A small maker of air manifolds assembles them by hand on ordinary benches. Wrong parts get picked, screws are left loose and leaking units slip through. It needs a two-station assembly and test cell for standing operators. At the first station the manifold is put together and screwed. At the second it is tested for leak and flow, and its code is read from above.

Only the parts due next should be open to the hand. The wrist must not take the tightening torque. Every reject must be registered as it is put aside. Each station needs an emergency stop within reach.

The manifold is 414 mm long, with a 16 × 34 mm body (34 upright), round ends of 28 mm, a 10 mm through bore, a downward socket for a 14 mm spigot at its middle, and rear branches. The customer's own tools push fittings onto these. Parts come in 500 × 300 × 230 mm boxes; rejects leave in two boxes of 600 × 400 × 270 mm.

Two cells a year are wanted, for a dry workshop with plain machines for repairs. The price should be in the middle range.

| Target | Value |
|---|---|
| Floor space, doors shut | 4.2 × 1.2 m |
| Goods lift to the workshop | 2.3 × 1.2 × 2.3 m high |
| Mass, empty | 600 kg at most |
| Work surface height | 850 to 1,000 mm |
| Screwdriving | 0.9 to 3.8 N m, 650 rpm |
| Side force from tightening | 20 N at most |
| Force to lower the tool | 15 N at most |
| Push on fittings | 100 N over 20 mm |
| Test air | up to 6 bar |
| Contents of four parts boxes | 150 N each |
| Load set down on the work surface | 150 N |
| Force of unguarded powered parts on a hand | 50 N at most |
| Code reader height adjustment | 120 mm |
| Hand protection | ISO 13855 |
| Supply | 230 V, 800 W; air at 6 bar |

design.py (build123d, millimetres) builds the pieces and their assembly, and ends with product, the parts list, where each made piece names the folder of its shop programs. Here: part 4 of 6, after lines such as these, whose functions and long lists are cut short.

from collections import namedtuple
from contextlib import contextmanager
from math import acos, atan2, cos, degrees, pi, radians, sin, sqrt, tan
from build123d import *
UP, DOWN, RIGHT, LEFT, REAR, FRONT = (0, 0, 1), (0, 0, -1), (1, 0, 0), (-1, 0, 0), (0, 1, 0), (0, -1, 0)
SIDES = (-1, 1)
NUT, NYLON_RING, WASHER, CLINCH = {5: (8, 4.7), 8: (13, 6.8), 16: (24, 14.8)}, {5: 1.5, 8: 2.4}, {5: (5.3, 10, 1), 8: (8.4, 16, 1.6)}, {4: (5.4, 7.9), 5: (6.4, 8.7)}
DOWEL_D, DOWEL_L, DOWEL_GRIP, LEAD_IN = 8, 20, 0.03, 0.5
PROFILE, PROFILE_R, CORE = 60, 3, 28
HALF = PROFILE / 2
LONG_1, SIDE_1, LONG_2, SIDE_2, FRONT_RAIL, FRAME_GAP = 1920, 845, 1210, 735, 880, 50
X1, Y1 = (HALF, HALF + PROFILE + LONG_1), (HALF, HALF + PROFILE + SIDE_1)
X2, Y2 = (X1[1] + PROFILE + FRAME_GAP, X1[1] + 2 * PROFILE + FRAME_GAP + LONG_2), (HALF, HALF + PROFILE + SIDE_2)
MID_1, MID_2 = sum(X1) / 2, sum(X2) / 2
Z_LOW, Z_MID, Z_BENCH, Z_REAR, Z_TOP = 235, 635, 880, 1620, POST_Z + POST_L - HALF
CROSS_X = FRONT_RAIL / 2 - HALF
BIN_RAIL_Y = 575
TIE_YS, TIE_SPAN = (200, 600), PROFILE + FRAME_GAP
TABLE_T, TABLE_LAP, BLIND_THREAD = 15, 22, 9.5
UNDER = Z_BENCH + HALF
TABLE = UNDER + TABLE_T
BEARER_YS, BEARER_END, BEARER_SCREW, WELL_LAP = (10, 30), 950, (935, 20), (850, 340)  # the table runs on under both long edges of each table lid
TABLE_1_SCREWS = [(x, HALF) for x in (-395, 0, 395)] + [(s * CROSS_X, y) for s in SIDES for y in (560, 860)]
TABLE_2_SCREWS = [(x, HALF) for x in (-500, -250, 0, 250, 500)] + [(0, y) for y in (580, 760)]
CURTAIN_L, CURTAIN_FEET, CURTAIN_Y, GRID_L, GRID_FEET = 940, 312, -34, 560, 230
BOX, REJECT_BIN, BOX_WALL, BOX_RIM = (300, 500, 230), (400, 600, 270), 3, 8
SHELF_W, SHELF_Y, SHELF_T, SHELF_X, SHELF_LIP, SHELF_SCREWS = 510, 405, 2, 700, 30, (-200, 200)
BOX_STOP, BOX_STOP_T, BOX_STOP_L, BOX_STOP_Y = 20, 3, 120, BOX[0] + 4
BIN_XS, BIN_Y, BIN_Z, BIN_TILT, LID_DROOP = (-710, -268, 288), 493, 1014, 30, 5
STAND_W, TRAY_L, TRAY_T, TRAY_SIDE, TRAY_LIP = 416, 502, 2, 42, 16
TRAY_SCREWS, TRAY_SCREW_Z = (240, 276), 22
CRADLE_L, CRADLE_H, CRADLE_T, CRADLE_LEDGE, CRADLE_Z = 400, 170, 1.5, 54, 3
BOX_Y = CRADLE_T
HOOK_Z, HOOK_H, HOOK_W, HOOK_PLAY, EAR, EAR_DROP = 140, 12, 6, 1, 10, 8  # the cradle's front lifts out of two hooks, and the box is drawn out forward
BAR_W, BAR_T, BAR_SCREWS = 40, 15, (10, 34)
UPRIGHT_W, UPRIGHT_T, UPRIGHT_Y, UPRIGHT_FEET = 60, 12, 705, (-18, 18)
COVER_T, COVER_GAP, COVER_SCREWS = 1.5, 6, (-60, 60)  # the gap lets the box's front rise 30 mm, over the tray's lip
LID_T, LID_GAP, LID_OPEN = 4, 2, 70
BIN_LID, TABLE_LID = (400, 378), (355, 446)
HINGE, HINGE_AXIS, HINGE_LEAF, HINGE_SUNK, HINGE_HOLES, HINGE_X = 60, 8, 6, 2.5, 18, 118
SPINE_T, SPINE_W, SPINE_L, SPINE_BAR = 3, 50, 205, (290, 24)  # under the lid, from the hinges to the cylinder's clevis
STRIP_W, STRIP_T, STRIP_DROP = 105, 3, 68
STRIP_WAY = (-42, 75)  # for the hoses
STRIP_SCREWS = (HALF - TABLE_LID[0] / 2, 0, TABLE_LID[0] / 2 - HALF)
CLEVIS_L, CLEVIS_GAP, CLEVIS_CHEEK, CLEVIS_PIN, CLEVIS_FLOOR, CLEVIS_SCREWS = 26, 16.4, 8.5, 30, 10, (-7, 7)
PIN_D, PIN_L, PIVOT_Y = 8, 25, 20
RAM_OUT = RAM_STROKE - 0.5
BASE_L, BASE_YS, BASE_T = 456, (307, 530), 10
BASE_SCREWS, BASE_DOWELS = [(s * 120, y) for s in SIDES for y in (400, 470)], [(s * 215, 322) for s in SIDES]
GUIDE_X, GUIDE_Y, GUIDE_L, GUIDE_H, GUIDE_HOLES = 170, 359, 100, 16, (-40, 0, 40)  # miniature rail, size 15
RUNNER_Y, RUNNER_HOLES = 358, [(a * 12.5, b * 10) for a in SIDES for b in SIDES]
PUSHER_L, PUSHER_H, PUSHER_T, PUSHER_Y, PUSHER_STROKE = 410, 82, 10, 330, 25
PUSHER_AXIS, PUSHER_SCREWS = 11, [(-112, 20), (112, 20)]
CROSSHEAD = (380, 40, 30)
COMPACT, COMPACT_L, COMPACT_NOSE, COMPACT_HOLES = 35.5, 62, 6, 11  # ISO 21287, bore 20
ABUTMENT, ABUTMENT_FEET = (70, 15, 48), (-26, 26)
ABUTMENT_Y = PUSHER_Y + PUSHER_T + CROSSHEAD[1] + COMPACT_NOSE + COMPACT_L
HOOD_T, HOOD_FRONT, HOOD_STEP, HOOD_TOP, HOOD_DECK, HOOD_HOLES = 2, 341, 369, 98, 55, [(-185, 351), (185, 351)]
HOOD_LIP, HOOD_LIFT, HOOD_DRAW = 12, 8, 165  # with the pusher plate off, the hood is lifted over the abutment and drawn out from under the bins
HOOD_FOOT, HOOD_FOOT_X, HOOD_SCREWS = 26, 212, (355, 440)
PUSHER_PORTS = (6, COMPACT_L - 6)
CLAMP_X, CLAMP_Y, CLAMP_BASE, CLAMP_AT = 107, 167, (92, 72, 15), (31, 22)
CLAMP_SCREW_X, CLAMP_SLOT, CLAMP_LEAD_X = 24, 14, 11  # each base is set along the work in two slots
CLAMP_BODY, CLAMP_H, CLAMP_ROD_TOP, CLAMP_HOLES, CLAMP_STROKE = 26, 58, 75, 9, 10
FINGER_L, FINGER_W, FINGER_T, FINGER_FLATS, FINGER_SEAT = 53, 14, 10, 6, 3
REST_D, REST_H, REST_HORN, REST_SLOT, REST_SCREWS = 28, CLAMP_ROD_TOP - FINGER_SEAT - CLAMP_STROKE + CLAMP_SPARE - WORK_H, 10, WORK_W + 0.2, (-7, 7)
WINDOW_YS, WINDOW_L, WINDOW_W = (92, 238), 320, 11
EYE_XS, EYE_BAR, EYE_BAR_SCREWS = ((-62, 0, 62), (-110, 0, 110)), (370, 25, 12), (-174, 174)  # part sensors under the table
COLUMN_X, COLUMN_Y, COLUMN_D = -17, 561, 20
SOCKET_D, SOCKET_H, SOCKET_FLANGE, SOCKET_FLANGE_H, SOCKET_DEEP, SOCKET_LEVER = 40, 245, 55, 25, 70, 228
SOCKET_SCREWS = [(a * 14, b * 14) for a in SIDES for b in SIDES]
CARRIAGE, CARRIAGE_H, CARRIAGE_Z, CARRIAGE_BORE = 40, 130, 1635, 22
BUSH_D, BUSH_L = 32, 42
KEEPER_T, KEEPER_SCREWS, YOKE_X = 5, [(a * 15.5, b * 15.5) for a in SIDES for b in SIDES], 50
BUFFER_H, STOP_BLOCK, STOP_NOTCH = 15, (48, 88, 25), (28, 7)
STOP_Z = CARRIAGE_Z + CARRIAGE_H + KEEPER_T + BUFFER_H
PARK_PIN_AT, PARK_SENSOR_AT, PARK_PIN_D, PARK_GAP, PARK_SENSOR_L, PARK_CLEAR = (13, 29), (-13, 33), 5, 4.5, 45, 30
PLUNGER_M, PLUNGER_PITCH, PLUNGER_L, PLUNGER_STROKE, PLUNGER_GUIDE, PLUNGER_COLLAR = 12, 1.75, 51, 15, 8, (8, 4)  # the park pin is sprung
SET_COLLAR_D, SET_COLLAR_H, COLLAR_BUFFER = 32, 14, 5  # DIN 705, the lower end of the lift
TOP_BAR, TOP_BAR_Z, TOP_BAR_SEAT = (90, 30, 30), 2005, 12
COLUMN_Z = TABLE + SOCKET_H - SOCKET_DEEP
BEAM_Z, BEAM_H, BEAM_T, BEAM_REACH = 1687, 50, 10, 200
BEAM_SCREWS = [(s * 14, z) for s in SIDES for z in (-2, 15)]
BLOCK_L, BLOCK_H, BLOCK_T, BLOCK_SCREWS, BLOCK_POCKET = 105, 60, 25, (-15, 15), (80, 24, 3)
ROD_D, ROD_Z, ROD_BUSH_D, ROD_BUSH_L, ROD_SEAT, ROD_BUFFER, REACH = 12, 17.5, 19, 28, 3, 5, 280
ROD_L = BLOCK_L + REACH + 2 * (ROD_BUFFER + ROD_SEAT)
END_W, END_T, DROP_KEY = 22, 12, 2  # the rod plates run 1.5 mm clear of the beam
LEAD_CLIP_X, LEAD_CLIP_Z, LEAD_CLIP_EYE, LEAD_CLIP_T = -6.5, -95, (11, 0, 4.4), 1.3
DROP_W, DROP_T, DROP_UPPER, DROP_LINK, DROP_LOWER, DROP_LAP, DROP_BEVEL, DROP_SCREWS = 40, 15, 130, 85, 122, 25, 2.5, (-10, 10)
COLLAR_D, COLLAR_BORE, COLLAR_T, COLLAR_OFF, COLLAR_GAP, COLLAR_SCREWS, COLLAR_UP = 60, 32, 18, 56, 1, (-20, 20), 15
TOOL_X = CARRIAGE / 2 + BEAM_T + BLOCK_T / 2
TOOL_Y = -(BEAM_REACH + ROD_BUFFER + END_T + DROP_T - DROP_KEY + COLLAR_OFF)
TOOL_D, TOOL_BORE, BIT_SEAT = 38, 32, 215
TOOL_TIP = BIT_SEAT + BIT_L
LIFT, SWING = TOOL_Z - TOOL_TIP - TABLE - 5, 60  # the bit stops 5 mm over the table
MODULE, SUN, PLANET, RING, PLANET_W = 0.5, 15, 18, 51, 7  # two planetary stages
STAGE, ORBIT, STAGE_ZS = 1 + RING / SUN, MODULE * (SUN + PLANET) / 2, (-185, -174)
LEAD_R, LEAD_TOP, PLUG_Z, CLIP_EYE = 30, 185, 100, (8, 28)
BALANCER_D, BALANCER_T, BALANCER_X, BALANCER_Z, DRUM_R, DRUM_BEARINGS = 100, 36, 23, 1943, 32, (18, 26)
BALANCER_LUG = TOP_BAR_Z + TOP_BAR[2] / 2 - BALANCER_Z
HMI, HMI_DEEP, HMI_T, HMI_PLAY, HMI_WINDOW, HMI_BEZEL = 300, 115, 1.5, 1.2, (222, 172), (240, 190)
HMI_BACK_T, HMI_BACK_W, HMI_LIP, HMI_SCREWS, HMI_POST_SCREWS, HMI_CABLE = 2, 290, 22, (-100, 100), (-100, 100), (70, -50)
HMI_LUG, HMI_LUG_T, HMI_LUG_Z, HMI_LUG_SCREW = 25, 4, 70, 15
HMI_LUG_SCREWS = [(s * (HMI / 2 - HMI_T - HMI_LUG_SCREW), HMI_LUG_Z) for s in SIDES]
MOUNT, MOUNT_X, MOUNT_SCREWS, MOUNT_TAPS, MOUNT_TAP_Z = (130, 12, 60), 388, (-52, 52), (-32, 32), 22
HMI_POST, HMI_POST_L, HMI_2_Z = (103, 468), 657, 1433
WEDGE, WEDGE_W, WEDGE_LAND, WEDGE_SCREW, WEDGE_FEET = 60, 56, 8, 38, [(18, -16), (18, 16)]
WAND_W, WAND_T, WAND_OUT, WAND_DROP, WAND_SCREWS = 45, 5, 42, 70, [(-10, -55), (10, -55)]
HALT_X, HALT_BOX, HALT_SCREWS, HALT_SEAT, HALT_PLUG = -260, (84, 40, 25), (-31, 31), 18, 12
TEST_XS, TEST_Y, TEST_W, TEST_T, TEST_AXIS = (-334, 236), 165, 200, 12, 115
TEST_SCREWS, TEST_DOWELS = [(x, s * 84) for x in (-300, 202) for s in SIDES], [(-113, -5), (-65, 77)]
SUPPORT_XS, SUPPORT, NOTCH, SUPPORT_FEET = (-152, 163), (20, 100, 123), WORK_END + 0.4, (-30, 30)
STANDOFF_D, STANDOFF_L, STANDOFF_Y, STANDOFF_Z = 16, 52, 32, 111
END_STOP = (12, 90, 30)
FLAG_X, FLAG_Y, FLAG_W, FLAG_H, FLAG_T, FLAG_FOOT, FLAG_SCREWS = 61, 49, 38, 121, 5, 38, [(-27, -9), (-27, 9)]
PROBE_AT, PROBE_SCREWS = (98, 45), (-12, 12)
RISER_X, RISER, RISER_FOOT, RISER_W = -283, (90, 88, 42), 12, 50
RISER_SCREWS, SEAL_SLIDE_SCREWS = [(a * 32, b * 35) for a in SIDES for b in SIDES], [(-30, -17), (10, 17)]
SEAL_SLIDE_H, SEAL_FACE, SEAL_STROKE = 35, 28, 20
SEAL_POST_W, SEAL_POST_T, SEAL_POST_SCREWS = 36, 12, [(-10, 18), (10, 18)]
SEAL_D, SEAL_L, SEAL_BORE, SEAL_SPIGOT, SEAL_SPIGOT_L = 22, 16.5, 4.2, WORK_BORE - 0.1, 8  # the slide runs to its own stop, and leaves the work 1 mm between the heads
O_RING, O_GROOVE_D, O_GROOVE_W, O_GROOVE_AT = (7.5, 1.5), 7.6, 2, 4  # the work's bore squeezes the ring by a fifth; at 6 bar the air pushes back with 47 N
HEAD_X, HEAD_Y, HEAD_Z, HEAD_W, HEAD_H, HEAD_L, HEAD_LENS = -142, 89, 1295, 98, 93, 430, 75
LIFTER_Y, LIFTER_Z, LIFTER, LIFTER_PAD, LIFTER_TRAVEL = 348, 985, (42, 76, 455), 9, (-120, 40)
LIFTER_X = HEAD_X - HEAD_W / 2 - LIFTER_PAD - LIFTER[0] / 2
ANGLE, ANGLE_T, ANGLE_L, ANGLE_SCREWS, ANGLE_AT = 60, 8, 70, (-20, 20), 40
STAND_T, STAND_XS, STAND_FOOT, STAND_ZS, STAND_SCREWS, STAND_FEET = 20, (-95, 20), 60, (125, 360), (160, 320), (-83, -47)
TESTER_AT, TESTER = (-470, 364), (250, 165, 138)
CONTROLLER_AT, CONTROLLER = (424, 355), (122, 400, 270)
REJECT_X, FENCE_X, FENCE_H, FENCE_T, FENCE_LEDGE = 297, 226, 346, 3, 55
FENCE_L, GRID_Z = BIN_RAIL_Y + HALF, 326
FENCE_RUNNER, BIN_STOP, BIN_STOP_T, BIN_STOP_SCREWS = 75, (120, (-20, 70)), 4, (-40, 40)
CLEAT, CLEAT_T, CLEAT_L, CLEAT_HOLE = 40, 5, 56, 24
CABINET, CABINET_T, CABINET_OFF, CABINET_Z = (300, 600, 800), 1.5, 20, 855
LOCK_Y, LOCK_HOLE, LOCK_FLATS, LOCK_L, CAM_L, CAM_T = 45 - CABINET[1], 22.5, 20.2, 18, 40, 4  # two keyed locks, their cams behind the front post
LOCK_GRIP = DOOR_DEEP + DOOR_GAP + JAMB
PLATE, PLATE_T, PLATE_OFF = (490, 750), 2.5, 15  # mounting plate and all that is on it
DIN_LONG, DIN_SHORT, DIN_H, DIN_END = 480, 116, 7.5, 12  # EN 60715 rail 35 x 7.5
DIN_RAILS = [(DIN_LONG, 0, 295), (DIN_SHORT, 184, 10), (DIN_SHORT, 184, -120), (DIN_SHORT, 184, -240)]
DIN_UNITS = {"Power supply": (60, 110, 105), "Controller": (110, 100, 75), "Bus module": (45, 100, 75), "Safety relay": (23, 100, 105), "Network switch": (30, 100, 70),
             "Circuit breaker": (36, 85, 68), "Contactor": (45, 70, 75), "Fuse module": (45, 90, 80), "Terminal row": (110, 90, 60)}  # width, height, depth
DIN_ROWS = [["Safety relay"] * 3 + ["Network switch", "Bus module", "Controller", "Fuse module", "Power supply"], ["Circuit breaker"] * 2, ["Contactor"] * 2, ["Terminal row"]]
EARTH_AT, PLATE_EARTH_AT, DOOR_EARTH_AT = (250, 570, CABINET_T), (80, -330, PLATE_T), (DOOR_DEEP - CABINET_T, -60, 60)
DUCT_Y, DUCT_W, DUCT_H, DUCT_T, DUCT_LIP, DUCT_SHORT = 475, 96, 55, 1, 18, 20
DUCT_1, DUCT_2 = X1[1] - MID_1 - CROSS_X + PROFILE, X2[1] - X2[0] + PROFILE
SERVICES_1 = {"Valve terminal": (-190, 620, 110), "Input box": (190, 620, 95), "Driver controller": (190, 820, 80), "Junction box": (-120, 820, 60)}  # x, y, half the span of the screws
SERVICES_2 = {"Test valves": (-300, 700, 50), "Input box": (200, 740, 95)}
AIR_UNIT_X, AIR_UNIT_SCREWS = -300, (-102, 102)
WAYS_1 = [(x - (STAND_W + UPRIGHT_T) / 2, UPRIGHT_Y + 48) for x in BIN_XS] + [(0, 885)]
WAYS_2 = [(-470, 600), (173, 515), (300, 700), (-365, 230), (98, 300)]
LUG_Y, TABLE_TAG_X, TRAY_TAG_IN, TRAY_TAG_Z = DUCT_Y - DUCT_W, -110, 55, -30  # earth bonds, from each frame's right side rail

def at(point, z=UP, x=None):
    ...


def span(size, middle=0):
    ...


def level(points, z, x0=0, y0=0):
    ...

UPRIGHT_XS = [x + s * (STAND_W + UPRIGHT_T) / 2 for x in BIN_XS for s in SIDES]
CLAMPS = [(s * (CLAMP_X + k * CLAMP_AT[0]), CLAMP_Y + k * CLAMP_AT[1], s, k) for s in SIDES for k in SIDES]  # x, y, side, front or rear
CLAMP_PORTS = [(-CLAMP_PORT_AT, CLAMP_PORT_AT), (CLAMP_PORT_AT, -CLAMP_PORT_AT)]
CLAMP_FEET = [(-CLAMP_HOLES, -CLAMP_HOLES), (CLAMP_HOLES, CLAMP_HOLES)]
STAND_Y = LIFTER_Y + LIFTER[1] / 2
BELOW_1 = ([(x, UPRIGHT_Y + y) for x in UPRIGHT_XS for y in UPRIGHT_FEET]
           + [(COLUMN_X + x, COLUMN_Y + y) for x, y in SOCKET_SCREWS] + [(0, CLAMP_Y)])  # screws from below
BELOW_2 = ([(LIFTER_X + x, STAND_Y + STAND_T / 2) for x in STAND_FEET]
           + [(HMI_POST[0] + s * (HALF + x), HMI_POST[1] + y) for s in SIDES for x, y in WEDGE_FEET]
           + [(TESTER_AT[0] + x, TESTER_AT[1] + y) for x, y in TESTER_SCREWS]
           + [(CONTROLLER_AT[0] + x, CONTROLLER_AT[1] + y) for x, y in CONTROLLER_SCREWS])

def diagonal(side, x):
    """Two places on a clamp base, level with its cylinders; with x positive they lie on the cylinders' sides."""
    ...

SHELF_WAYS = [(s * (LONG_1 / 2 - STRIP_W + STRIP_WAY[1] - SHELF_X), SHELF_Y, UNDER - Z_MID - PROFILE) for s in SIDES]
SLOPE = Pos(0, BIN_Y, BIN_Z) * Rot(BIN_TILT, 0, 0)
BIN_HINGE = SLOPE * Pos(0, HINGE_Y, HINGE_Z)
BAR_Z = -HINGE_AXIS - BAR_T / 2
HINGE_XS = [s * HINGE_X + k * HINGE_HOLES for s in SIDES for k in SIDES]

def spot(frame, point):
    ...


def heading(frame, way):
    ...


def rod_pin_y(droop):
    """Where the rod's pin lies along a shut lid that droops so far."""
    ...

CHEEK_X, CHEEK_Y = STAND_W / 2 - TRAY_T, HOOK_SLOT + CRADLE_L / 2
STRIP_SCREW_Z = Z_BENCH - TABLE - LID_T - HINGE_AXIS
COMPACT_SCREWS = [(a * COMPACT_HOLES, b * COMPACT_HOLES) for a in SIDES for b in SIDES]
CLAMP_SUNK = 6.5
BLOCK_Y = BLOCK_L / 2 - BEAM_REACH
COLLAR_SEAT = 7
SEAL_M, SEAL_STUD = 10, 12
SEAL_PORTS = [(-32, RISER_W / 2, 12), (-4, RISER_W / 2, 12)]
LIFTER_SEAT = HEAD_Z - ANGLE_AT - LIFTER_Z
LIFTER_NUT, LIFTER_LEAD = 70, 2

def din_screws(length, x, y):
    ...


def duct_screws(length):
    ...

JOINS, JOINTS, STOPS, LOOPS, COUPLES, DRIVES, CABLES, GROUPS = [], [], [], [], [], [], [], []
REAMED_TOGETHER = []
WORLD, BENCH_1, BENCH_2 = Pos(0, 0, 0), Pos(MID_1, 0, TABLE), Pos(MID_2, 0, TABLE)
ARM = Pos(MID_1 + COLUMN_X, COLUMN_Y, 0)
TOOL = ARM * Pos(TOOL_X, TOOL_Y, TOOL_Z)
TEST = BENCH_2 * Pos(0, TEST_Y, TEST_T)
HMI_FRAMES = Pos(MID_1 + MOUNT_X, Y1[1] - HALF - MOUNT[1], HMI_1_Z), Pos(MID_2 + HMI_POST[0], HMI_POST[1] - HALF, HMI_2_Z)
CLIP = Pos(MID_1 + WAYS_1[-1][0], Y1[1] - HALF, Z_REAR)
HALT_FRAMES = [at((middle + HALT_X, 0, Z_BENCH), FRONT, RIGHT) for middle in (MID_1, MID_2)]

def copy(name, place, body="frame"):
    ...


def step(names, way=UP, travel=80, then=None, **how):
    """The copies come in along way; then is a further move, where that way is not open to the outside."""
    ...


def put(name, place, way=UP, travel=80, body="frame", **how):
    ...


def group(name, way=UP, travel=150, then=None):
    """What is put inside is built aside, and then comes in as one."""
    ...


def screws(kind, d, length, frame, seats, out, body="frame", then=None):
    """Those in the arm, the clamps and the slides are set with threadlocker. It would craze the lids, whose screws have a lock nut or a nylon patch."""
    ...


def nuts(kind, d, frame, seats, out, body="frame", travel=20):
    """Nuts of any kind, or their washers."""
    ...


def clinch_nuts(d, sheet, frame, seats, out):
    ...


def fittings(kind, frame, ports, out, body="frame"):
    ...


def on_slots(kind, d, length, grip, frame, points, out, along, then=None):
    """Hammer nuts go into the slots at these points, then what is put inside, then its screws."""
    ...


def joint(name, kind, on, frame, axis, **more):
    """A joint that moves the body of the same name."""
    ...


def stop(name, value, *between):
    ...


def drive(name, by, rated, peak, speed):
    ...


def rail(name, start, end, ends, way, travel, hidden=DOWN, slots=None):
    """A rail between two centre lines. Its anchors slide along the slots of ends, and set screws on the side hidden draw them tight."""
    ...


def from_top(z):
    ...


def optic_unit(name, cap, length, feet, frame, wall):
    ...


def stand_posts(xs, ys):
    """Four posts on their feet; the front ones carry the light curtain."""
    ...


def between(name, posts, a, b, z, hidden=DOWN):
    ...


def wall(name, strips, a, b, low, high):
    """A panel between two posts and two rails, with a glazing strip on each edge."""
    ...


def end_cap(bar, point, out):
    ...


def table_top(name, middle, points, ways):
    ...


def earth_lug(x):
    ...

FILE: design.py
def build_assembly_bench():
    posts = stand_posts(X1, Y1)
    front_left, rear_left, front_right, rear_right = posts
    for a, b in ((front_left, front_right), (rear_left, rear_right)):
        between("Assembly long rail", posts, a, b, Z_LOW)
    for z in (Z_LOW, Z_BENCH):
        for a, b in ((front_left, rear_left), (front_right, rear_right)):
            between("Assembly side rail", posts, a, b, z)
    with group("deck", UP, from_top(Z_MID)):
        front = put("Front rail", at((MID_1 - FRONT_RAIL / 2, HALF, Z_BENCH), RIGHT, DOWN))
        struts, crosses = [], []
        for side in SIDES:
            x, out = MID_1 + side * CROSS_X, (side, 0, 0)
            struts.append(rail("Front strut", (x, HALF, Z_BENCH), (x, HALF, Z_MID), (front, None), out, 100, REAR)[1][1])
            crosses.append(rail("Assembly side rail", (x, HALF, Z_BENCH), (x, Y1[1], Z_BENCH), (front, None), out, 100)[1][1])
            end_cap(front, (MID_1 + side * FRONT_RAIL / 2, HALF, Z_BENCH), out)
        for a, b, z, anchors in ((front_left, front_right, Z_MID, struts), (rear_left, rear_right, Z_BENCH, crosses)):
            bar = rail("Assembly long rail", (*a, z), (*b, z), (posts[a], posts[b]), RIGHT, LONG_1, slots=UP)[0]
            JOINS.extend([anchor, bar, "clamp"] for anchor in anchors)
    table_top("Assembly table", MID_1, TABLE_1_SCREWS, WAYS_1)
    earth_lug(X1[1])
    return posts


def build_test_bench():
    posts = stand_posts(X2, Y2)
    front_left, rear_left, front_right, rear_right = posts
    between("Test long rail", posts, front_left, front_right, Z_LOW)
    with group("bin deck", UP, from_top(Z_LOW)):
        low = [between("Test side rail", posts, a, b, Z_LOW) for a, b in ((front_left, rear_left), (front_right, rear_right))]
        rail("Test long rail", (X2[0], BIN_RAIL_Y, Z_LOW), (X2[1], BIN_RAIL_Y, Z_LOW), low, REAR, 320)
        bench = between("Test side rail", posts, front_right, rear_right, Z_BENCH)
        rail("Cabinet strut", (X2[1], BIN_RAIL_Y, Z_LOW), (X2[1], BIN_RAIL_Y, Z_BENCH), (low[1], bench), REAR, 320, LEFT)
    between("Test side rail", posts, front_left, rear_left, Z_BENCH)
    with group("deck", UP, from_top(Z_BENCH)):
        long = [between("Test long rail", posts, a, b, Z_BENCH) for a, b in ((front_left, front_right), (rear_left, rear_right))]
        rail("Test side rail", (MID_2, Y2[0], Z_BENCH), (MID_2, Y2[1], Z_BENCH), long, RIGHT, 700)
    table_top("Test table", MID_2, TABLE_2_SCREWS, WAYS_2)
    earth_lug(X2[1])
    for y in TIE_YS:
        frame = Pos(X1[1] + TIE_SPAN / 2, y, Z_BENCH - HALF)
        with on_slots("Cap", 8, 16, 6, frame, [(x, 0, 0) for x in span(TIE_SPAN)], DOWN, REAR):
            put("Frame tie", frame * Pos(0, 0, -6), DOWN)
    return posts


def build_walls(station, posts, rear_walls):
    front_left, rear_left, front_right, rear_right = posts
    for a, b in ((front_left, rear_left), (front_right, rear_right)):
        wall(f"{station} side panel", ("Wall strip", f"{station} side strip"), a, b, Z_BENCH, Z_TOP)
        between(f"{station} side rail", posts, a, b, Z_TOP, LEFT)  # the key reaches the set screws beside the panel
    for name, strip, low, high in rear_walls:
        wall(name, (strip, f"{station} long strip"), rear_left, rear_right, low, high)
        between(f"{station} long rail", posts, rear_left, rear_right, high, REAR)


LIDS = {}


def hinge_nuts(frame, y, sheet, body="frame"):
    for kind, z in (("Washer", sheet), ("Lock nut", sheet + WASHER[5][2])):
        nuts(kind, 5, frame, [(x, y, -HINGE_AXIS - z) for x in HINGE_XS], DOWN, body)


def build_lid(name, piece, frame, droop, seat_t, seat_screw):
    """A lid, its hinges and its cylinder, on the bar or strip of thickness seat_t that is there already."""
    shut, up = frame * Rot(droop, 0, 0), heading(frame, UP)
    barrel, piston = f"{name} cylinder", f"{name} piston"
    feet = frame * Pos(0, PIVOT_Y, -HINGE_AXIS), shut * Pos(0, rod_pin_y(droop), -HINGE_AXIS)
    put("Clevis", feet[0], up)
    screws("Button", 5, seat_screw, feet[0], [(0, y, -seat_t) for y in CLEVIS_SCREWS], DOWN)
    for x in (-HINGE_X, HINGE_X):
        step([copy("Fixed leaf", frame * Pos(x, 0, 0)), copy("Moving leaf", shut * Pos(x, 0, 0), name)], up)
    seat = HINGE_LEAF - HINGE_AXIS - HINGE_SUNK
    screws("Button", 5, 16, frame, [(x, HINGE_HOLES, seat) for x in HINGE_XS], UP)
    put(piece, shut, heading(shut, FRONT), body=name)
    put("Lid spine", shut * Pos(0, 0, -HINGE_AXIS - LID_T - SPINE_T), heading(shut, DOWN), body=name)
    screws("Button", 5, 20, shut, [(x, -HINGE_HOLES, seat) for x in HINGE_XS], UP, name)
    hinge_nuts(shut, -HINGE_HOLES, LID_T + SPINE_T, name)
    put("Clevis", feet[1], up, body=name)
    screws("Button", 5, 16, feet[1], [(0, y, -LID_T - SPINE_T) for y in CLEVIS_SCREWS], DOWN, name)
    pins = [Vector(spot(foot, (0, 0, CLEVIS_PIN))) for foot in feet]
    ram = at(pins[0], pins[1] - pins[0], heading(frame, RIGHT))
    pair = step([copy("Lid cylinder", ram, barrel), copy("Lid piston", ram * Pos(0, 0, RAM_OUT), piston)], up)
    for foot, body in zip(feet, ("frame", name)):
        put("Pivot screw", foot * at((-CLEVIS_GAP / 2, 0, CLEVIS_PIN), RIGHT), heading(frame, RIGHT), 45, body)  # with threadlocker
    joint(name, "hinge", "frame", frame, LEFT, range=[0, LID_OPEN])
    joint(barrel, "hinge", "frame", ram, LEFT)
    joint(piston, "slide", barrel, ram, DOWN)
    LOOPS.append({"between": [piston, name], "at": tuple(pins[1]), "axis": heading(frame, RIGHT)})
    drive(name, pair, 2.4, 3.2, 60)  # 70 % of 158 N at 6 bar; its lever is 22 mm when shut and up to 30 on the way
    LIDS[name] = frame, ram


def build_wells():
    for side, name in zip(SIDES, ("left table lid", "right table lid")):
        frame = Pos(MID_1 + side * SHELF_X, 0, Z_MID + HALF)
        with on_slots("Button", 6, 12, SHELF_T, frame, [(x, PROFILE, -HALF) for x in SHELF_SCREWS], REAR, RIGHT), group("shelf", DOWN, 300):
            shelf = put("Shelf", frame)
            JOINS.append([put("Box stop", frame * at((0, BOX_STOP_Y, 0), UP, REAR)), shelf, "weld"])  # MIG
        screws("Button", 5, 10, frame, [(x, SHELF_Y + SHELF_LIP / 2, UNDER - Z_MID - HALF - SHELF_T) for x in SHELF_SCREWS], DOWN)
        step([copy("Grommet", frame * at(way, FRONT)) for way in SHELF_WAYS], FRONT, 20)
        hinge = Pos(MID_1 + side * (LONG_1 / 2 - STRIP_W), TABLE_LID[0] / 2, TABLE + LID_T + HINGE_AXIS) * Rot(0, 0, -90 * side)
        points, bearer = [(x, STRIP_W, STRIP_SCREW_Z) for x in STRIP_SCREWS[::side]], [(side * BEARER_SCREW[0], BEARER_SCREW[1])]
        nuts("Washer", 5, BENCH_1, level(bearer, 0), UP)
        with on_slots("Button", 6, 12, STRIP_T, hinge, points[:2], FRONT, RIGHT), on_slots("Button", 6, 12, STRIP_T, hinge, points[2:], FRONT, UP):
            with group("table lid"):
                put("Hinge strip", hinge)
                put("Strip grommet", hinge * Pos(*STRIP_WAY, -HINGE_AXIS - STRIP_T), UP, 20)
                build_lid(name, "Table lid", hinge, 0, STRIP_T, 12)
                hinge_nuts(hinge, HINGE_HOLES, STRIP_T)
        screws("Button", 5, 16, BENCH_1, level(bearer, LID_T), UP)
    box = put("Parts box", frame * Pos(0, BOX[0] / 2 + 2, 0) * Rot(0, 0, 90), FRONT, 380)
    JOINS.append([box, shelf, "rests"])


def from_below(bench, points):
    screws("Cap", 6, 30, bench, level(points, -TABLE_T), DOWN)


def build_bins():
    for number, x in enumerate(BIN_XS, 1):
        slope, hinge = Pos(MID_1 + x, 0, 0) * SLOPE, Pos(MID_1 + x, 0, 0) * BIN_HINGE
        up, feet = heading(slope, UP), UPRIGHT_XS[2 * number - 2:2 * number]
        with group("bin stand", UP, 600):
            tray = put("Bin tray", slope)
            cheeks = step([copy("Cradle cheek", slope * at((side * CHEEK_X, CHEEK_Y, 0), UP, (side, 0, 0))) for side in SIDES], up)
            for side, foot in zip(SIDES, feet):
                put("Upright", BENCH_1 * Pos(foot, UPRIGHT_Y, 0), (side, 0, 0))
                screws("Button", 6, 12, slope, [(side * (STAND_W / 2 - TRAY_T - CRADLE_T), y, TRAY_SCREW_Z) for y in TRAY_SCREWS], (-side, 0, 0), then=[heading(slope, (0, 350, 0))])
            front = put("Cradle front", slope, up, 2 * HOOK_H, then=[heading(slope, (0, -60, 0))])
            box = put("Parts box", slope * Pos(0, BOX_Y + BOX[1] / 2, 0), up, 320)
            JOINS.extend([front, cheek, "rests"] for cheek in cheeks)
            JOINS.extend([box, seat, "rests"] for seat in (tray, front))
            with group("bin lid", up):
                put("Hinge bar", hinge)
                put("Bin cover", hinge, heading(slope, REAR))
                screws("Button", 5, 10, hinge, [(x, LID_GAP + BAR_W + COVER_T, BAR_Z) for x in COVER_SCREWS], REAR)
                build_lid(f"bin lid {number}", "Bin lid", hinge, LID_DROOP, BAR_T, 25)
            for side in SIDES:
                screws("Button", 6, 20, hinge, [(side * (STAND_W / 2 + UPRIGHT_T - 3.5), y, BAR_Z) for y in BAR_SCREWS], (side, 0, 0))
        from_below(BENCH_1, [p for p in BELOW_1 if p[0] in feet])


def dowels(frame, points, top, plate, table):
    """The fixture is aligned and screwed down, and then reamed together with its table. The holes go right through, so the pins can be driven out."""
    REAMED_TOGETHER.append([plate, table])
    for pin in step([copy("Dowel", frame * Pos(x, y, top - DOWEL_L)) for x, y in points]):
        JOINS.extend([pin, f"{piece}-1", "press"] for piece in (plate, table))


PUSHER_RAM_FRAME = BENCH_1 * at((0, ABUTMENT_Y, BASE_T + GUIDE_H + PUSHER_AXIS), FRONT, RIGHT)


def build_fixture():
    base, slide = BENCH_1 * Pos(0, 0, BASE_T), BENCH_1 * Pos(0, PUSHER_Y, BASE_T + GUIDE_H)
    with group("fixture", UP, BASE_T, [(0, -BASE_YS[1] - 100, 0)]):
        put("Fixture base", BENCH_1)
        for x in (-GUIDE_X, GUIDE_X):
            put("Guide rail", base * Pos(x, GUIDE_Y, 0))
            screws("Cap", 3, 12, base, [(x, GUIDE_Y + y, 5.5) for y in GUIDE_HOLES], UP)
            put("Guide runner", base * Pos(x, RUNNER_Y, 0), FRONT, 100, "pusher")
        put("Crosshead", slide * Pos(0, PUSHER_T, 0), body="pusher")
        screws("Cap", 3, 20, base, [p for s in SIDES for p in level(RUNNER_HOLES, GUIDE_H + CROSSHEAD[2] - 13.5, s * GUIDE_X, RUNNER_Y)], UP, "pusher")
        put("Abutment", base * Pos(0, ABUTMENT_Y, 0))
        screws("Cap", 6, 16, BENCH_1, [(x, ABUTMENT_Y + ABUTMENT[1] / 2, 6.5) for x in ABUTMENT_FEET], DOWN)
        pair = step([copy("Pusher cylinder", PUSHER_RAM_FRAME), copy("Pusher piston", PUSHER_RAM_FRAME, "pusher")])
        screws("Cap", 5, 25, PUSHER_RAM_FRAME, level(COMPACT_SCREWS, -ABUTMENT[1]), DOWN)
        fittings("Throttle", PUSHER_RAM_FRAME, [(COMPACT / 2, 0, z) for z in PUSHER_PORTS], RIGHT)
    screws("Cap", 8, 25, base, level(BASE_SCREWS, 0), UP)
    dowels(BENCH_1, BASE_DOWELS, BASE_T - 2, "Fixture base", "Assembly table")
    with group("hood", UP, HOOD_LIFT, [(0, -HOOD_DRAW, 0), (0, 0, HOOD_TOP), (0, -BASE_YS[1], 0)]):
        hood = put("Hood", base)
        for side in SIDES:
            cheek = put("Hood cheek", base * Pos(side * (PUSHER_L - HOOD_T) / 2, 0, 0), (side, 0, 0))
            foot = put("Hood foot", base * Pos(side * HOOD_FOOT_X, 0, 0), (side, 0, 0))
            JOINS.extend([cheek, other, "weld"] for other in (hood, foot))  # TIG, ground flush
    screws("Button", 4, 10, base, [(s * HOOD_FOOT_X, y, HOOD_T) for s in SIDES for y in HOOD_SCREWS], UP, then=[(0, -BASE_YS[1], 0)])
    put("Pusher plate", slide, FRONT, body="pusher")
    screws("Cap", 6, 16, slide, [(x, 6.5, z) for x, z in PUSHER_SCREWS], FRONT, "pusher")
    screws("Cap", 6, 55, slide, [(0, 6.5, PUSHER_AXIS)], FRONT, "pusher")
    joint("pusher", "slide", "frame", PUSHER_RAM_FRAME, UP, range=[0, PUSHER_STROKE])
    drive("pusher", pair, 130, 170, 100)  # 70 and 90 % of 188 N at 6 bar
    for end in (0, PUSHER_STROKE):
        stop("pusher", end, *pair)


def clamp_seat(x, y, side, row):
    """A cylinder stands with its reed switches toward the middle of its base."""
    return BENCH_1 * at((x, y, CLAMP_BASE[2]), UP, (side * row, 0, 0))


def build_clamps():
    thick = CLAMP_BASE[2]
    for side, piece in zip(SIDES, ("Left clamp base", "Right clamp base")):
        base = BENCH_1 * Pos(side * CLAMP_X, CLAMP_Y, 0)
        mine = [(number, clamp) for number, clamp in enumerate(CLAMPS, 1) if clamp[2] == side]
        with group("clamp unit"):
            put(piece, base)
            put("Rest pad", base * Pos(0, 0, thick))
            screws("Cap", 5, 20, base, [(0, y, 8) for y in REST_SCREWS], DOWN)
            for number, clamp in mine:
                name, seat, hand = f"clamp {number}", clamp_seat(*clamp), -side * clamp[3]
                with group("clamp"):
                    pair = step([copy("Clamp cylinder", seat), copy("Clamp piston", seat, name)])
                    fittings("Throttle", seat, level(CLAMP_PORTS, 0), DOWN)
                screws("Cap", 4, 16, seat, level(CLAMP_FEET, 7 - thick), DOWN)
                # The two fingers of a base close across the work, one on each side of the rest pad, and press 22 mm from their rods: 2 N m on a finger's seat
                joint(name, "screw", "frame", seat, (0, 0, hand), pitch=-4 * CLAMP_STROKE * hand, range=[0, 90])  # it swings first, then draws straight down
                drive(name, pair, 0.4, 0.5, 180)  # it pulls with 90 N; this is that pull as a torque on a lead of 40 mm
        screws("Cap", 6, 20, base, level(diagonal(side, -CLAMP_SCREW_X), thick - CLAMP_SUNK), UP)
    for number, (x, y, side, _) in enumerate(CLAMPS, 1):
        seat = BENCH_1 * at((x, y, thick + CLAMP_ROD_TOP - FINGER_SEAT), UP, (side, 0, 0))
        put("Clamp finger", seat, body=f"clamp {number}")
        screws("Button", 4, 16, seat, [(0, 0, FINGER_T)], UP, f"clamp {number}")
    put("Locating pin", BENCH_1 * Pos(0, CLAMP_Y, 0))
    from_below(BENCH_1, [(0, CLAMP_Y)])
    for y, xs in zip(WINDOW_YS, EYE_XS):
        frame = Pos(MID_1, y, UNDER)
        put("Sensor bar", frame, DOWN)
        screws("Cap", 5, 20, frame, [(x, 0, -EYE_BAR[2]) for x in EYE_BAR_SCREWS], DOWN)
        step([copy("Part sensor", frame * Pos(x, 0, 0)) for x in xs], DOWN)


def build_screwdriver():
    fixed = {name: copy(name, TOOL, "reach") for name in ("Driver housing", "Driver nose", "Ring gear", "Motor stator", "Driver board", "Driver lead")}
    parts = [*fixed.values(), copy("Driver plug", TOOL * Pos(0, -2 * LEAD_R, PLUG_Z), "reach"), *[copy("Spindle bearing", TOOL * Pos(0, 0, z), "reach") for z in (-222, -195)]]
    shafts = {body: copy(name, TOOL, body) for name, body in (("Driver spindle", "spindle"), ("Sun carrier", "first stage"), ("Motor rotor", "rotor"))}
    for body in shafts:
        joint(body, "hinge", "reach", TOOL * Pos(0, 0, STAGE_ZS[1]), DOWN)
    for z, slow, fast in zip(STAGE_ZS, ("spindle", "first stage"), ("first stage", "rotor")):
        for k in range(3):
            name, seat = f"{slow} planet {k + 1}", TOOL * Rot(0, 0, 120 * k) * Pos(ORBIT, 0, z)
            parts.append(copy("Planet gear", seat, name))
            joint(name, "hinge", slow, seat, DOWN)
            COUPLES.append({"follows": name, "drive": slow, "ratio": -RING / PLANET, "between": [parts[-1], fixed["Ring gear"]], "unit": True})
        COUPLES.append({"follows": fast, "drive": slow, "ratio": STAGE, "between": [shafts[fast], shafts[slow]], "unit": True})
    step(parts + list(shafts.values()), FRONT)
    magnet = put("Bit magnet", TOOL * Pos(0, 0, -BIT_SEAT), DOWN, 30, "spindle")
    JOINS.extend([[magnet, shafts["spindle"], "glue"], [put("Driver bit", TOOL * Pos(0, 0, -TOOL_TIP), DOWN, 30, "spindle"), magnet, "magnet"]])
    drive("spindle", [fixed["Motor stator"], shafts["rotor"]], 0.9, 3.8, 650 * 6)
    return fixed["Driver housing"]


def build_slide():
    """The beam with its block, the rods, the drop bracket and the tool's collar."""
    beam, block = ARM * Pos(CARRIAGE / 2, 0, BEAM_Z), ARM * Pos(TOOL_X, BLOCK_Y, BEAM_Z)
    put("Beam", beam, RIGHT, body="arm")
    screws("Cap", 5, 12, beam, [(BEAM_T - 5.5, y, z) for y, z in BEAM_SCREWS], RIGHT, "arm")
    housing = put("Slide block", block, RIGHT, body="arm")
    screws("Cap", 6, 16, beam, [(5, BLOCK_Y + y, 0) for y in BLOCK_SCREWS], LEFT, "arm")
    for side in SIDES:
        bushes = step([copy("Rod bush", block * at((0, side * BLOCK_L / 2, k * ROD_Z), (0, -side, 0)), "arm") for k in SIDES], (0, side, 0), 160)
        JOINS.extend([bush, housing, "press"] for bush in bushes)
    faces = (-BLOCK_L / 2 - ROD_BUFFER, BLOCK_L / 2 + REACH + ROD_BUFFER)
    step([copy("Slide rod", block * at((0, faces[0] - ROD_SEAT, k * ROD_Z), REAR), "reach") for k in SIDES], FRONT, ROD_L + 20)
    for side, y, end in zip(SIDES, faces, (0, REACH)):
        out = (0, side, 0)
        buffers = step([copy("Rod buffer", block * at((0, y, k * ROD_Z), (0, -side, 0)), "reach") for k in SIDES], out, REACH + 30)
        frame = block * at((0, y, 0), out, (side, 0, 0))
        plate = put("Rod plate", frame, out, body="reach")
        screws("Cap", 6, 12, frame, [(0, k * ROD_Z, END_T - 6.5) for k in SIDES], UP, "reach")
        JOINS.extend([buffer, plate, "glue"] for buffer in buffers)
        stop("reach", end, buffers[0], housing)
    upper = ARM * Pos(TOOL_X, TOOL_Y + COLLAR_OFF, BEAM_Z + BLOCK_H / 2)
    link = upper * Pos(0, 0, DROP_LAP - DROP_UPPER)
    lower = link * Pos(0, 0, DROP_LAP - DROP_LINK)
    put("Upper drop bar", upper, FRONT, body="reach")
    screws("Cap", 8, 16, upper, [(0, 8, -BLOCK_H / 2)], FRONT, "reach")
    for seat in (upper * at((-DROP_W / 2, DROP_T / 2, LEAD_CLIP_Z), LEFT, REAR), frame * at((LEAD_CLIP_X, -BLOCK_H / 2, END_T / 2), FRONT, RIGHT)):
        put("Lead clip", seat, heading(seat, UP), 20, "reach")
        screws("Button", 4, 6, seat, [(0, 0, LEAD_CLIP_T)], UP, "reach")
    for name, place, way, frame, z in (("Drop link", link, FRONT, link, -DROP_LAP / 2), ("Lower drop bar", lower, REAR, lower, -DROP_LAP / 2), ("Tool collar", TOOL, FRONT, lower, COLLAR_UP - DROP_LOWER)):
        put(name, place, way, body="reach")
        screws("Cap", 6, 20 if name == "Tool collar" else 16, frame, [(x, DROP_T - 6.5, z) for x in DROP_SCREWS], REAR, "reach")
    joint("reach", "slide", "arm", block, FRONT, range=[0, REACH])


BALANCER_FRAMES = [ARM * at((s * BALANCER_X, 0, BALANCER_Z), (s, 0, 0), (0, s, 0)) for s in SIDES]

def build_arm():
    top = CARRIAGE_Z + CARRIAGE_H
    # They are set a little strong: let go in line with the park pin, the arm rises onto it and stays between the bins' lids
    # Off the pin it swings freely, as such arms do; the range is what the work needs, with the tool drawn out in front of the bins
    joint("arm", "turn-slide", "frame", ARM * Pos(0, 0, BEAM_Z), UP, range={"slide": [-LIFT, 0], "turn": [-SWING, SWING]}, after={"reach": 220, "arm.slide": -PARK_CLEAR}, holds_by=["Balancer spring-1", "Balancer drum-1"])
    put("Column foot", ARM * Pos(0, 0, TABLE))
    from_below(BENCH_1, [(COLUMN_X + x, COLUMN_Y + y) for x, y in SOCKET_SCREWS])
    put("Column", ARM * Pos(0, 0, COLUMN_Z))
    put("Clamping lever", ARM * at((0, -COLUMN_D / 2, TABLE + SOCKET_LEVER), FRONT, DOWN), FRONT)
    collar = ARM * Pos(0, 0, CARRIAGE_Z - KEEPER_T - LIFT - COLLAR_BUFFER - SET_COLLAR_H)
    with group("set collar", UP, 700):
        JOINS.append([put("Set collar", collar), put("Collar buffer", collar * Pos(0, 0, SET_COLLAR_H)), "glue"])
    screws("Set", 6, 6, collar, [(0, COLUMN_D / 2 + 6, SET_COLLAR_H / 2)], REAR)
    with group("arm", UP, 700):
        put("Carriage", ARM * Pos(0, 0, CARRIAGE_Z), body="arm")
        for name, z, out in (("Bush keeper", CARRIAGE_Z, DOWN), ("Cable yoke", top, UP)):
            end = ARM * at((0, 0, z), out, RIGHT)
            put("Column bush", end * Pos(0, 0, -BUSH_L), out, body="arm")
            yoke = put(name, end, out, body="arm")
            screws("Cap", 3, 10, end, level(KEEPER_SCREWS, KEEPER_T), UP, "arm")
        step([copy("Rope end", ARM * Pos(s * YOKE_X, 0, top + KEEPER_T), "arm") for s in SIDES])
        build_slide()
    with group("park stop", UP, 280):
        block, buffer = put("Stop block", ARM * Pos(0, 0, STOP_Z)), put("Column buffer", ARM * Pos(0, 0, STOP_Z - BUFFER_H), DOWN)
        JOINS.append([buffer, block, "glue"])
        seat = ARM * at((*PARK_PIN_AT, STOP_Z), DOWN)
        plunger = step([copy("Park pin", seat, "park pin"), copy("Plunger sleeve", seat)])
        put("Park sensor", ARM * Pos(*PARK_SENSOR_AT, STOP_Z))
    screws("Set", 8, 30, ARM, [(0, COLUMN_D / 2 + 30, STOP_Z + STOP_BLOCK[2] / 2)], REAR)
    put("Balancer bar", ARM * Pos(0, 0, TOP_BAR_Z))
    screws("Cap", 8, 20, ARM, [(0, 0, TOP_BAR_Z + TOP_BAR[2] - 9)], UP)
    for frame, name in zip(BALANCER_FRAMES, ("left drum", "right drum")):
        fixed = [copy(f"Balancer {part}", frame) for part in ("case", "cover", "shaft", "spring")] + [copy("Drum bearing", frame * Pos(0, 0, z)) for z in DRUM_BEARINGS]
        step([copy("Balancer drum", frame, name), *fixed], heading(frame, UP))
        screws("Cap", 6, 20, frame, [(0, BALANCER_LUG, TOP_BAR[0] / 2 - BALANCER_X + 8)], UP)
        joint(name, "hinge", "frame", frame * Pos(0, 0, 24), UP)
        COUPLES.append({"follows": name, "drive": "arm.slide", "ratio": degrees(1 / DRUM_R), "cable": True})  # the drum tapers about this radius
    housing = build_screwdriver()
    cap = put("Collar cap", TOOL, FRONT, 40, "reach")
    screws("Cap", 4, 16, TOOL, [(x, -COLLAR_SEAT, 0) for x in COLLAR_SCREWS], FRONT, "reach")
    JOINS.extend([housing, jaw, "clamp"] for jaw in (cap, "Tool collar-1"))
    stop("arm.slide", 0, yoke, buffer)
    stop("arm.slide", -LIFT, "Bush keeper-1", "Collar buffer-1")
    # Let go out of line, the yoke pushes the pin in and lands on the buffer; the pin's spring then holds it out of the park sensor's range
    joint("park pin", "slide", "frame", seat, DOWN, range=[0, PLUNGER_STROKE], holds_by=plunger)
    for end in (0, PLUNGER_STROKE):
        stop("park pin", end, *plunger)


def panel_back(frame):
    with group("panel back", FRONT, 80):
        clinch_nuts(4, put("Panel back", frame), frame, [(x, 8 - HMI_LIP, HMI_T + HMI_BACK_T - HMI / 2) for x in HMI_SCREWS], UP)
        put("Grommet", frame * at((HMI_CABLE[0], 0, HMI_CABLE[1]), FRONT), FRONT, 30)


def close_touch_panel(frame):
    with group("panel box", FRONT, 40):
        box = put("Panel box", frame)
        for side in SIDES:
            JOINS.append([put("Panel lug", frame * at((side * (HMI / 2 - HMI_T), -HMI_BACK_T, HMI_LUG_Z), FRONT, (-side, 0, 0)), REAR), box, "weld"])  # TIG
    screws("Button", 4, 8, frame, [(x, 0, z) for x, z in HMI_LUG_SCREWS], REAR, then=[(0, 2 * PROFILE, 0)])
    screws("Button", 4, 6, frame, [(x, 8 - HMI_LIP, -HMI / 2) for x in HMI_SCREWS], DOWN)
    JOINS.append([put("Touch panel", frame * Pos(0, -HMI_DEEP, 0), FRONT, 60), box, "snap"])


def build_rail_panel():
    for x in (-MOUNT_X, MOUNT_X):
        for z in (Z_REAR, Z_TOP):
            frame = Pos(MID_1 + x, Y1[1] - HALF, z)
            with on_slots("Cap", 8, 16, MOUNT[1] - 8.5, frame, [(x, 0, 0) for x in MOUNT_SCREWS], FRONT, RIGHT):
                put("Rail plate", frame, FRONT)
    with on_slots("Button", 6, 12, 2, CLIP, [(0, 0, 0)], FRONT, RIGHT):
        put("Cable clip", CLIP, FRONT)
    panel_back(HMI_FRAMES[0])
    screws("Button", 5, 12, HMI_FRAMES[0], [(x, -HMI_BACK_T, z) for x in MOUNT_TAPS for z in span(Z_TOP - Z_REAR)], FRONT)
    close_touch_panel(HMI_FRAMES[0])


def build_post_panel():
    foot = BENCH_2 * Pos(*HMI_POST, 0)
    with group("panel post"):
        end_cap(put("Panel post", foot), spot(foot, (0, 0, HMI_POST_L)), UP)
        for out in (LEFT, RIGHT):
            frame = foot * at(Vector(out) * HALF, UP, out)
            with on_slots("Cap", 8, 20, 10, frame, [(0, 0, WEDGE_SCREW)], RIGHT, UP):
                put("Post gusset", frame, out)
        with on_slots("Button", 6, 12, HMI_BACK_T, HMI_FRAMES[1], [(0, 0, z) for z in HMI_POST_SCREWS], FRONT, UP):
            panel_back(HMI_FRAMES[1])
        close_touch_panel(HMI_FRAMES[1])


SEAL_SLIDE_FRAME = TEST * Pos(RISER_X, 0, RISER[2])
END_STOP_X = SUPPORT_XS[1] + SUPPORT[0] / 2 + STANDOFF_L
SEAL_FRAMES = TEST * at((RISER_X + SEAL_FACE + SEAL_POST_T, 0, TEST_AXIS), RIGHT), TEST * at((END_STOP_X, 0, TEST_AXIS), LEFT)


def seal_head(frame, body):
    put("Seal head", frame, heading(frame, UP), 30, body)
    put("O ring", frame * Pos(0, 0, SEAL_L + O_GROOVE_AT), heading(frame, UP), 20, body)
    fittings("Tube", frame, [(0, 0, -SEAL_STUD)], DOWN, body)


def build_test_fixture():
    slide = SEAL_SLIDE_FRAME
    with group("test fixture"):
        put("Test plate", TEST * Pos(0, 0, -TEST_T))
        step([copy("Support", TEST * Pos(x, 0, 0)) for x in SUPPORT_XS])
        screws("Cap", 6, 20, TEST, [(x, y, 6.5 - TEST_T) for x in SUPPORT_XS for y in SUPPORT_FEET], DOWN)
        step([copy("Standoff", TEST * at((END_STOP_X, s * STANDOFF_Y, STANDOFF_Z), LEFT)) for s in SIDES], RIGHT)
        with group("end stop", RIGHT):
            put("End stop", TEST * Pos(END_STOP_X, 0, STANDOFF_Z))
            seal_head(SEAL_FRAMES[1], "frame")
        screws("Cap", 6, 70, TEST, [(END_STOP_X + END_STOP[0] - 6.5, s * STANDOFF_Y, STANDOFF_Z) for s in SIDES], RIGHT)
        put("Back stop", TEST * Pos(FLAG_X, FLAG_Y, 0))
        screws("Button", 5, 16, TEST, level(FLAG_SCREWS, FLAG_T, FLAG_X, FLAG_Y), UP)
        put("Test sensor", TEST * Pos(*PROBE_AT, 0))
        screws("Cap", 3, 30, TEST, [(PROBE_AT[0], PROBE_AT[1] + y, 22) for y in PROBE_SCREWS], UP)
        with group("seal unit"):
            put("Riser", TEST * Pos(RISER_X, 0, 0))
            pair = step([copy("Seal cylinder", slide), copy("Seal table", slide, "seal")])
            screws("Cap", 5, 30, slide, level(SEAL_SLIDE_SCREWS, 20 - RISER[2]), DOWN)
            put("Seal post", slide * Pos(SEAL_FACE, 0, 0), RIGHT, body="seal")
            screws("Cap", 5, 12, slide, [(SEAL_FACE + SEAL_POST_T - 7, y, z) for y, z in SEAL_POST_SCREWS], RIGHT, "seal")
            seal_head(SEAL_FRAMES[0], "seal")
        screws("Cap", 6, 20, TEST, level(RISER_SCREWS, RISER_FOOT, RISER_X), UP)
        fittings("Throttle", slide, SEAL_PORTS, REAR)
    screws("Cap", 8, 16, TEST, level(TEST_SCREWS, -8.5), UP)
    dowels(TEST, TEST_DOWELS, -2, "Test plate", "Test table")
    joint("seal", "slide", "frame", slide * Pos(0, 0, 12), RIGHT, range=[0, SEAL_STROKE])
    drive("seal", pair, 130, 170, 100)  # 70 and 90 % of 188 N at 6 bar
    for end in (0, SEAL_STROKE):
        stop("seal", end, *pair)


def build_instruments():
    column, stand = Pos(MID_2 + LIFTER_X, LIFTER_Y, LIFTER_Z), BENCH_2 * Pos(LIFTER_X, STAND_Y, 0)
    angle = at((MID_2 + HEAD_X - HEAD_W / 2, LIFTER_Y, HEAD_Z), DOWN, RIGHT)
    head = Pos(MID_2 + HEAD_X, HEAD_Y, HEAD_Z)
    with group("beam head", UP, 700):
        put("Head stand", stand)
        housing, screw, carriage = step([copy("Height column", column), copy("Height screw", column, "height screw"), copy("Height carriage", column * Pos(0, 0, LIFTER_SEAT), "head height")], FRONT)
        screws("Cap", 6, 20, stand, [(0, STAND_T - 10, z) for z in STAND_SCREWS], REAR)
        put("Head angle", angle, RIGHT, body="head height")
        screws("Cap", 6, 16, angle, [(ANGLE_T, y, ANGLE_AT) for y in ANGLE_SCREWS], RIGHT, "head height")
        step([copy("Beam head", head, "head height"), copy("Head lens", head * Pos(0, HEAD_LENS, 0), "head height")], UP, 200)
        screws("Cap", 6, 16, angle, [(ANGLE_AT, y, ANGLE_T) for y in ANGLE_SCREWS], UP, "head height")
    put("Leak tester", BENCH_2 * Pos(*TESTER_AT, 0))
    put("Head controller", BENCH_2 * Pos(*CONTROLLER_AT, 0))
    from_below(BENCH_2, BELOW_2)
    joint("head height", "slide", "frame", column * Pos(0, 0, LIFTER_SEAT), UP, range=LIFTER_TRAVEL, holds_by=[carriage, housing])
    joint("height screw", "hinge", "frame", column, UP)
    COUPLES.append({"follows": "height screw", "drive": "head height", "ratio": -360 / LIFTER_LEAD, "between": [screw, carriage], "unit": True})
    for end in LIFTER_TRAVEL:
        stop("head height", end, carriage, housing)


def build_services():
    below = lambda x, y: [(x, 0, -100), (0, y, 0)]
    for middle, services, tray, length, end in ((MID_1, SERVICES_1, "Short cable tray", DUCT_1, X1[1]), (MID_2, SERVICES_2, "Long cable tray", DUCT_2, X2[1])):
        for name, (x, y, half) in services.items():
            frame = Pos(middle + x, y, UNDER)
            put(name, frame, DOWN)
            screws("Button", 5, 12, frame, [(s * half, 0, -4) for s in SIDES], DOWN, then=below(0, 700))
        frame = Pos(end + HALF - length / 2, DUCT_Y, Z_BENCH - HALF)
        points = level(duct_screws(length), 0)
        with on_slots("Button", 6, 12, DUCT_T, frame, points[:2], DOWN, REAR, below(100, 700)), on_slots("Button", 6, 12, DUCT_T, frame, points[2:], DOWN, REAR, below(-100, 700)):
            with group("cable tray", DOWN, 80):
                duct, tag = put(tray, frame), frame * at((length / 2 - TRAY_TAG_IN, -DUCT_W / 2, TRAY_TAG_Z), FRONT, RIGHT)
                for out in (LEFT, RIGHT):
                    JOINS.append([put("Edge guard", frame * at(Vector(out) * (length - DUCT_SHORT) / 2, UP, out), out, 20), duct, "glue"])
                screws("Button", 5, 12, tag, [(0, 0, -DUCT_T)], DOWN)
                put("Earth tag", tag, FRONT, 20)
                nuts("Lock nut", 5, tag, [(0, 0, 2)], UP)
        frame = Pos(middle, 0, Z_BENCH - HALF)
        with on_slots("Button", 6, 16, WAND_T, frame, [(x, HALF, 0) for x, _ in WAND_SCREWS], DOWN, RIGHT, below(0, -200)):
            put("Switch bracket", frame, DOWN)
        put("Start switch", frame * Pos(0, -WAND_OUT, 0), FRONT)
        screws("Cap", 4, 30, frame, [(x, -WAND_OUT - 26, z) for x, z in WAND_SCREWS], FRONT)
    frame = Pos(MID_2 + AIR_UNIT_X, Y2[1], Z_BENCH - HALF)
    with on_slots("Button", 6, 16, 4, frame, [(x, 0, 0) for x in AIR_UNIT_SCREWS], DOWN, RIGHT):
        put("Air unit", frame, DOWN)
    for frame in HALT_FRAMES:
        with on_slots("Cap", 6, 30, HALT_SEAT, frame, [(x, 0, 0) for x in HALT_SCREWS], UP, RIGHT):
            put("Emergency stop station", frame, FRONT)


def build_reject_bins():
    for x in (MID_2 - REJECT_X, MID_2 + REJECT_X):
        fences = []
        for side in SIDES:
            frame = at((x + side * FENCE_X, FENCE_L / 2, Z_LOW + HALF), UP, (-side, 0, 0))
            feet = span(FENCE_L - PROFILE)
            with on_slots("Button", 8, 16, CLEAT_T, frame, [(-CLEAT_HOLE, y, 0) for y in feet], UP, RIGHT), group("fence", FRONT, 700):
                fences.append(put("Bin fence", frame))
                for y in feet:
                    JOINS.append([put("Fence cleat", frame * at((0, y, 0), UP, LEFT), (side, 0, 0)), fences[-1], "weld"])  # MIG
                optic_unit("Light grid", "Grid cap", GRID_L, GRID_FEET, frame * at((FENCE_T, 0, GRID_Z), REAR, RIGHT), FENCE_T)
        frame = Pos(x, FENCE_L, Z_LOW)
        with on_slots("Button", 6, 16, BIN_STOP_T, frame, [(k, 0, 0) for k in BIN_STOP_SCREWS], REAR, RIGHT):
            put("Bin stop", frame, REAR)
        box = put("Reject bin", Pos(x, REJECT_BIN[1] / 2 + 2, Z_LOW + HALF + FENCE_T), FRONT, 700)
        JOINS.extend([box, fence, "rests"] for fence in fences)


def build_mounting_plate(frame):
    plate = put("Mounting plate", frame)
    JOINS.append([put("Earth stud", frame * Pos(*PLATE_EARTH_AT)), plate, "weld"])
    for (length, x, y), row in zip(DIN_RAILS, DIN_ROWS):
        clinch_nuts(5, plate, frame, level(din_screws(length, x, y), 0), DOWN)
        bar = put("Long din rail" if length == DIN_LONG else "Short din rail", frame * Pos(x, y, PLATE_T), RIGHT)
        screws("Button", 5, 8, frame, level(din_screws(length, x, y), PLATE_T + 1), UP)
        gap = (length - sum(DIN_UNITS[name][0] for name in row)) / (len(row) + 1)
        edge = x - length / 2
        for name in row:
            width = DIN_UNITS[name][0]
            JOINS.append([put(name, frame * Pos(edge + gap + width / 2, y, PLATE_T + DIN_H), RIGHT), bar, "snap"])  # it is hooked on from the front
            edge += gap + width


def quarter_turn(name, on, frame, axis, fixed, moving):
    """The two halves of a bought lock or switch, which keeps its own setting."""
    joint(name, "hinge", on, frame, axis, range=[0, 90], holds_by=[moving, fixed])
    for end in (0, 90):
        stop(name, end, moving, fixed)


def door_lock(name, frame):
    out, inward, cam = heading(frame, UP), heading(frame, DOWN), -LOCK_GRIP - CAM_T
    quarter_turn(name, "door", frame, DOWN, *step([copy("Lock housing", frame, "door"), copy("Lock insert", frame * Rot(0, 0, 90), name)], out))
    put("Lock ring", frame * at((0, 0, -CABINET_T), DOWN), inward, body="door")
    put("Lock cam", frame * Pos(0, 0, -LOCK_GRIP), inward, body=name)
    nuts("Washer", 5, frame, [(0, 0, cam)], DOWN, name)
    screws("Button", 5, 10, frame, [(0, 0, cam - WASHER[5][2])], DOWN, name)
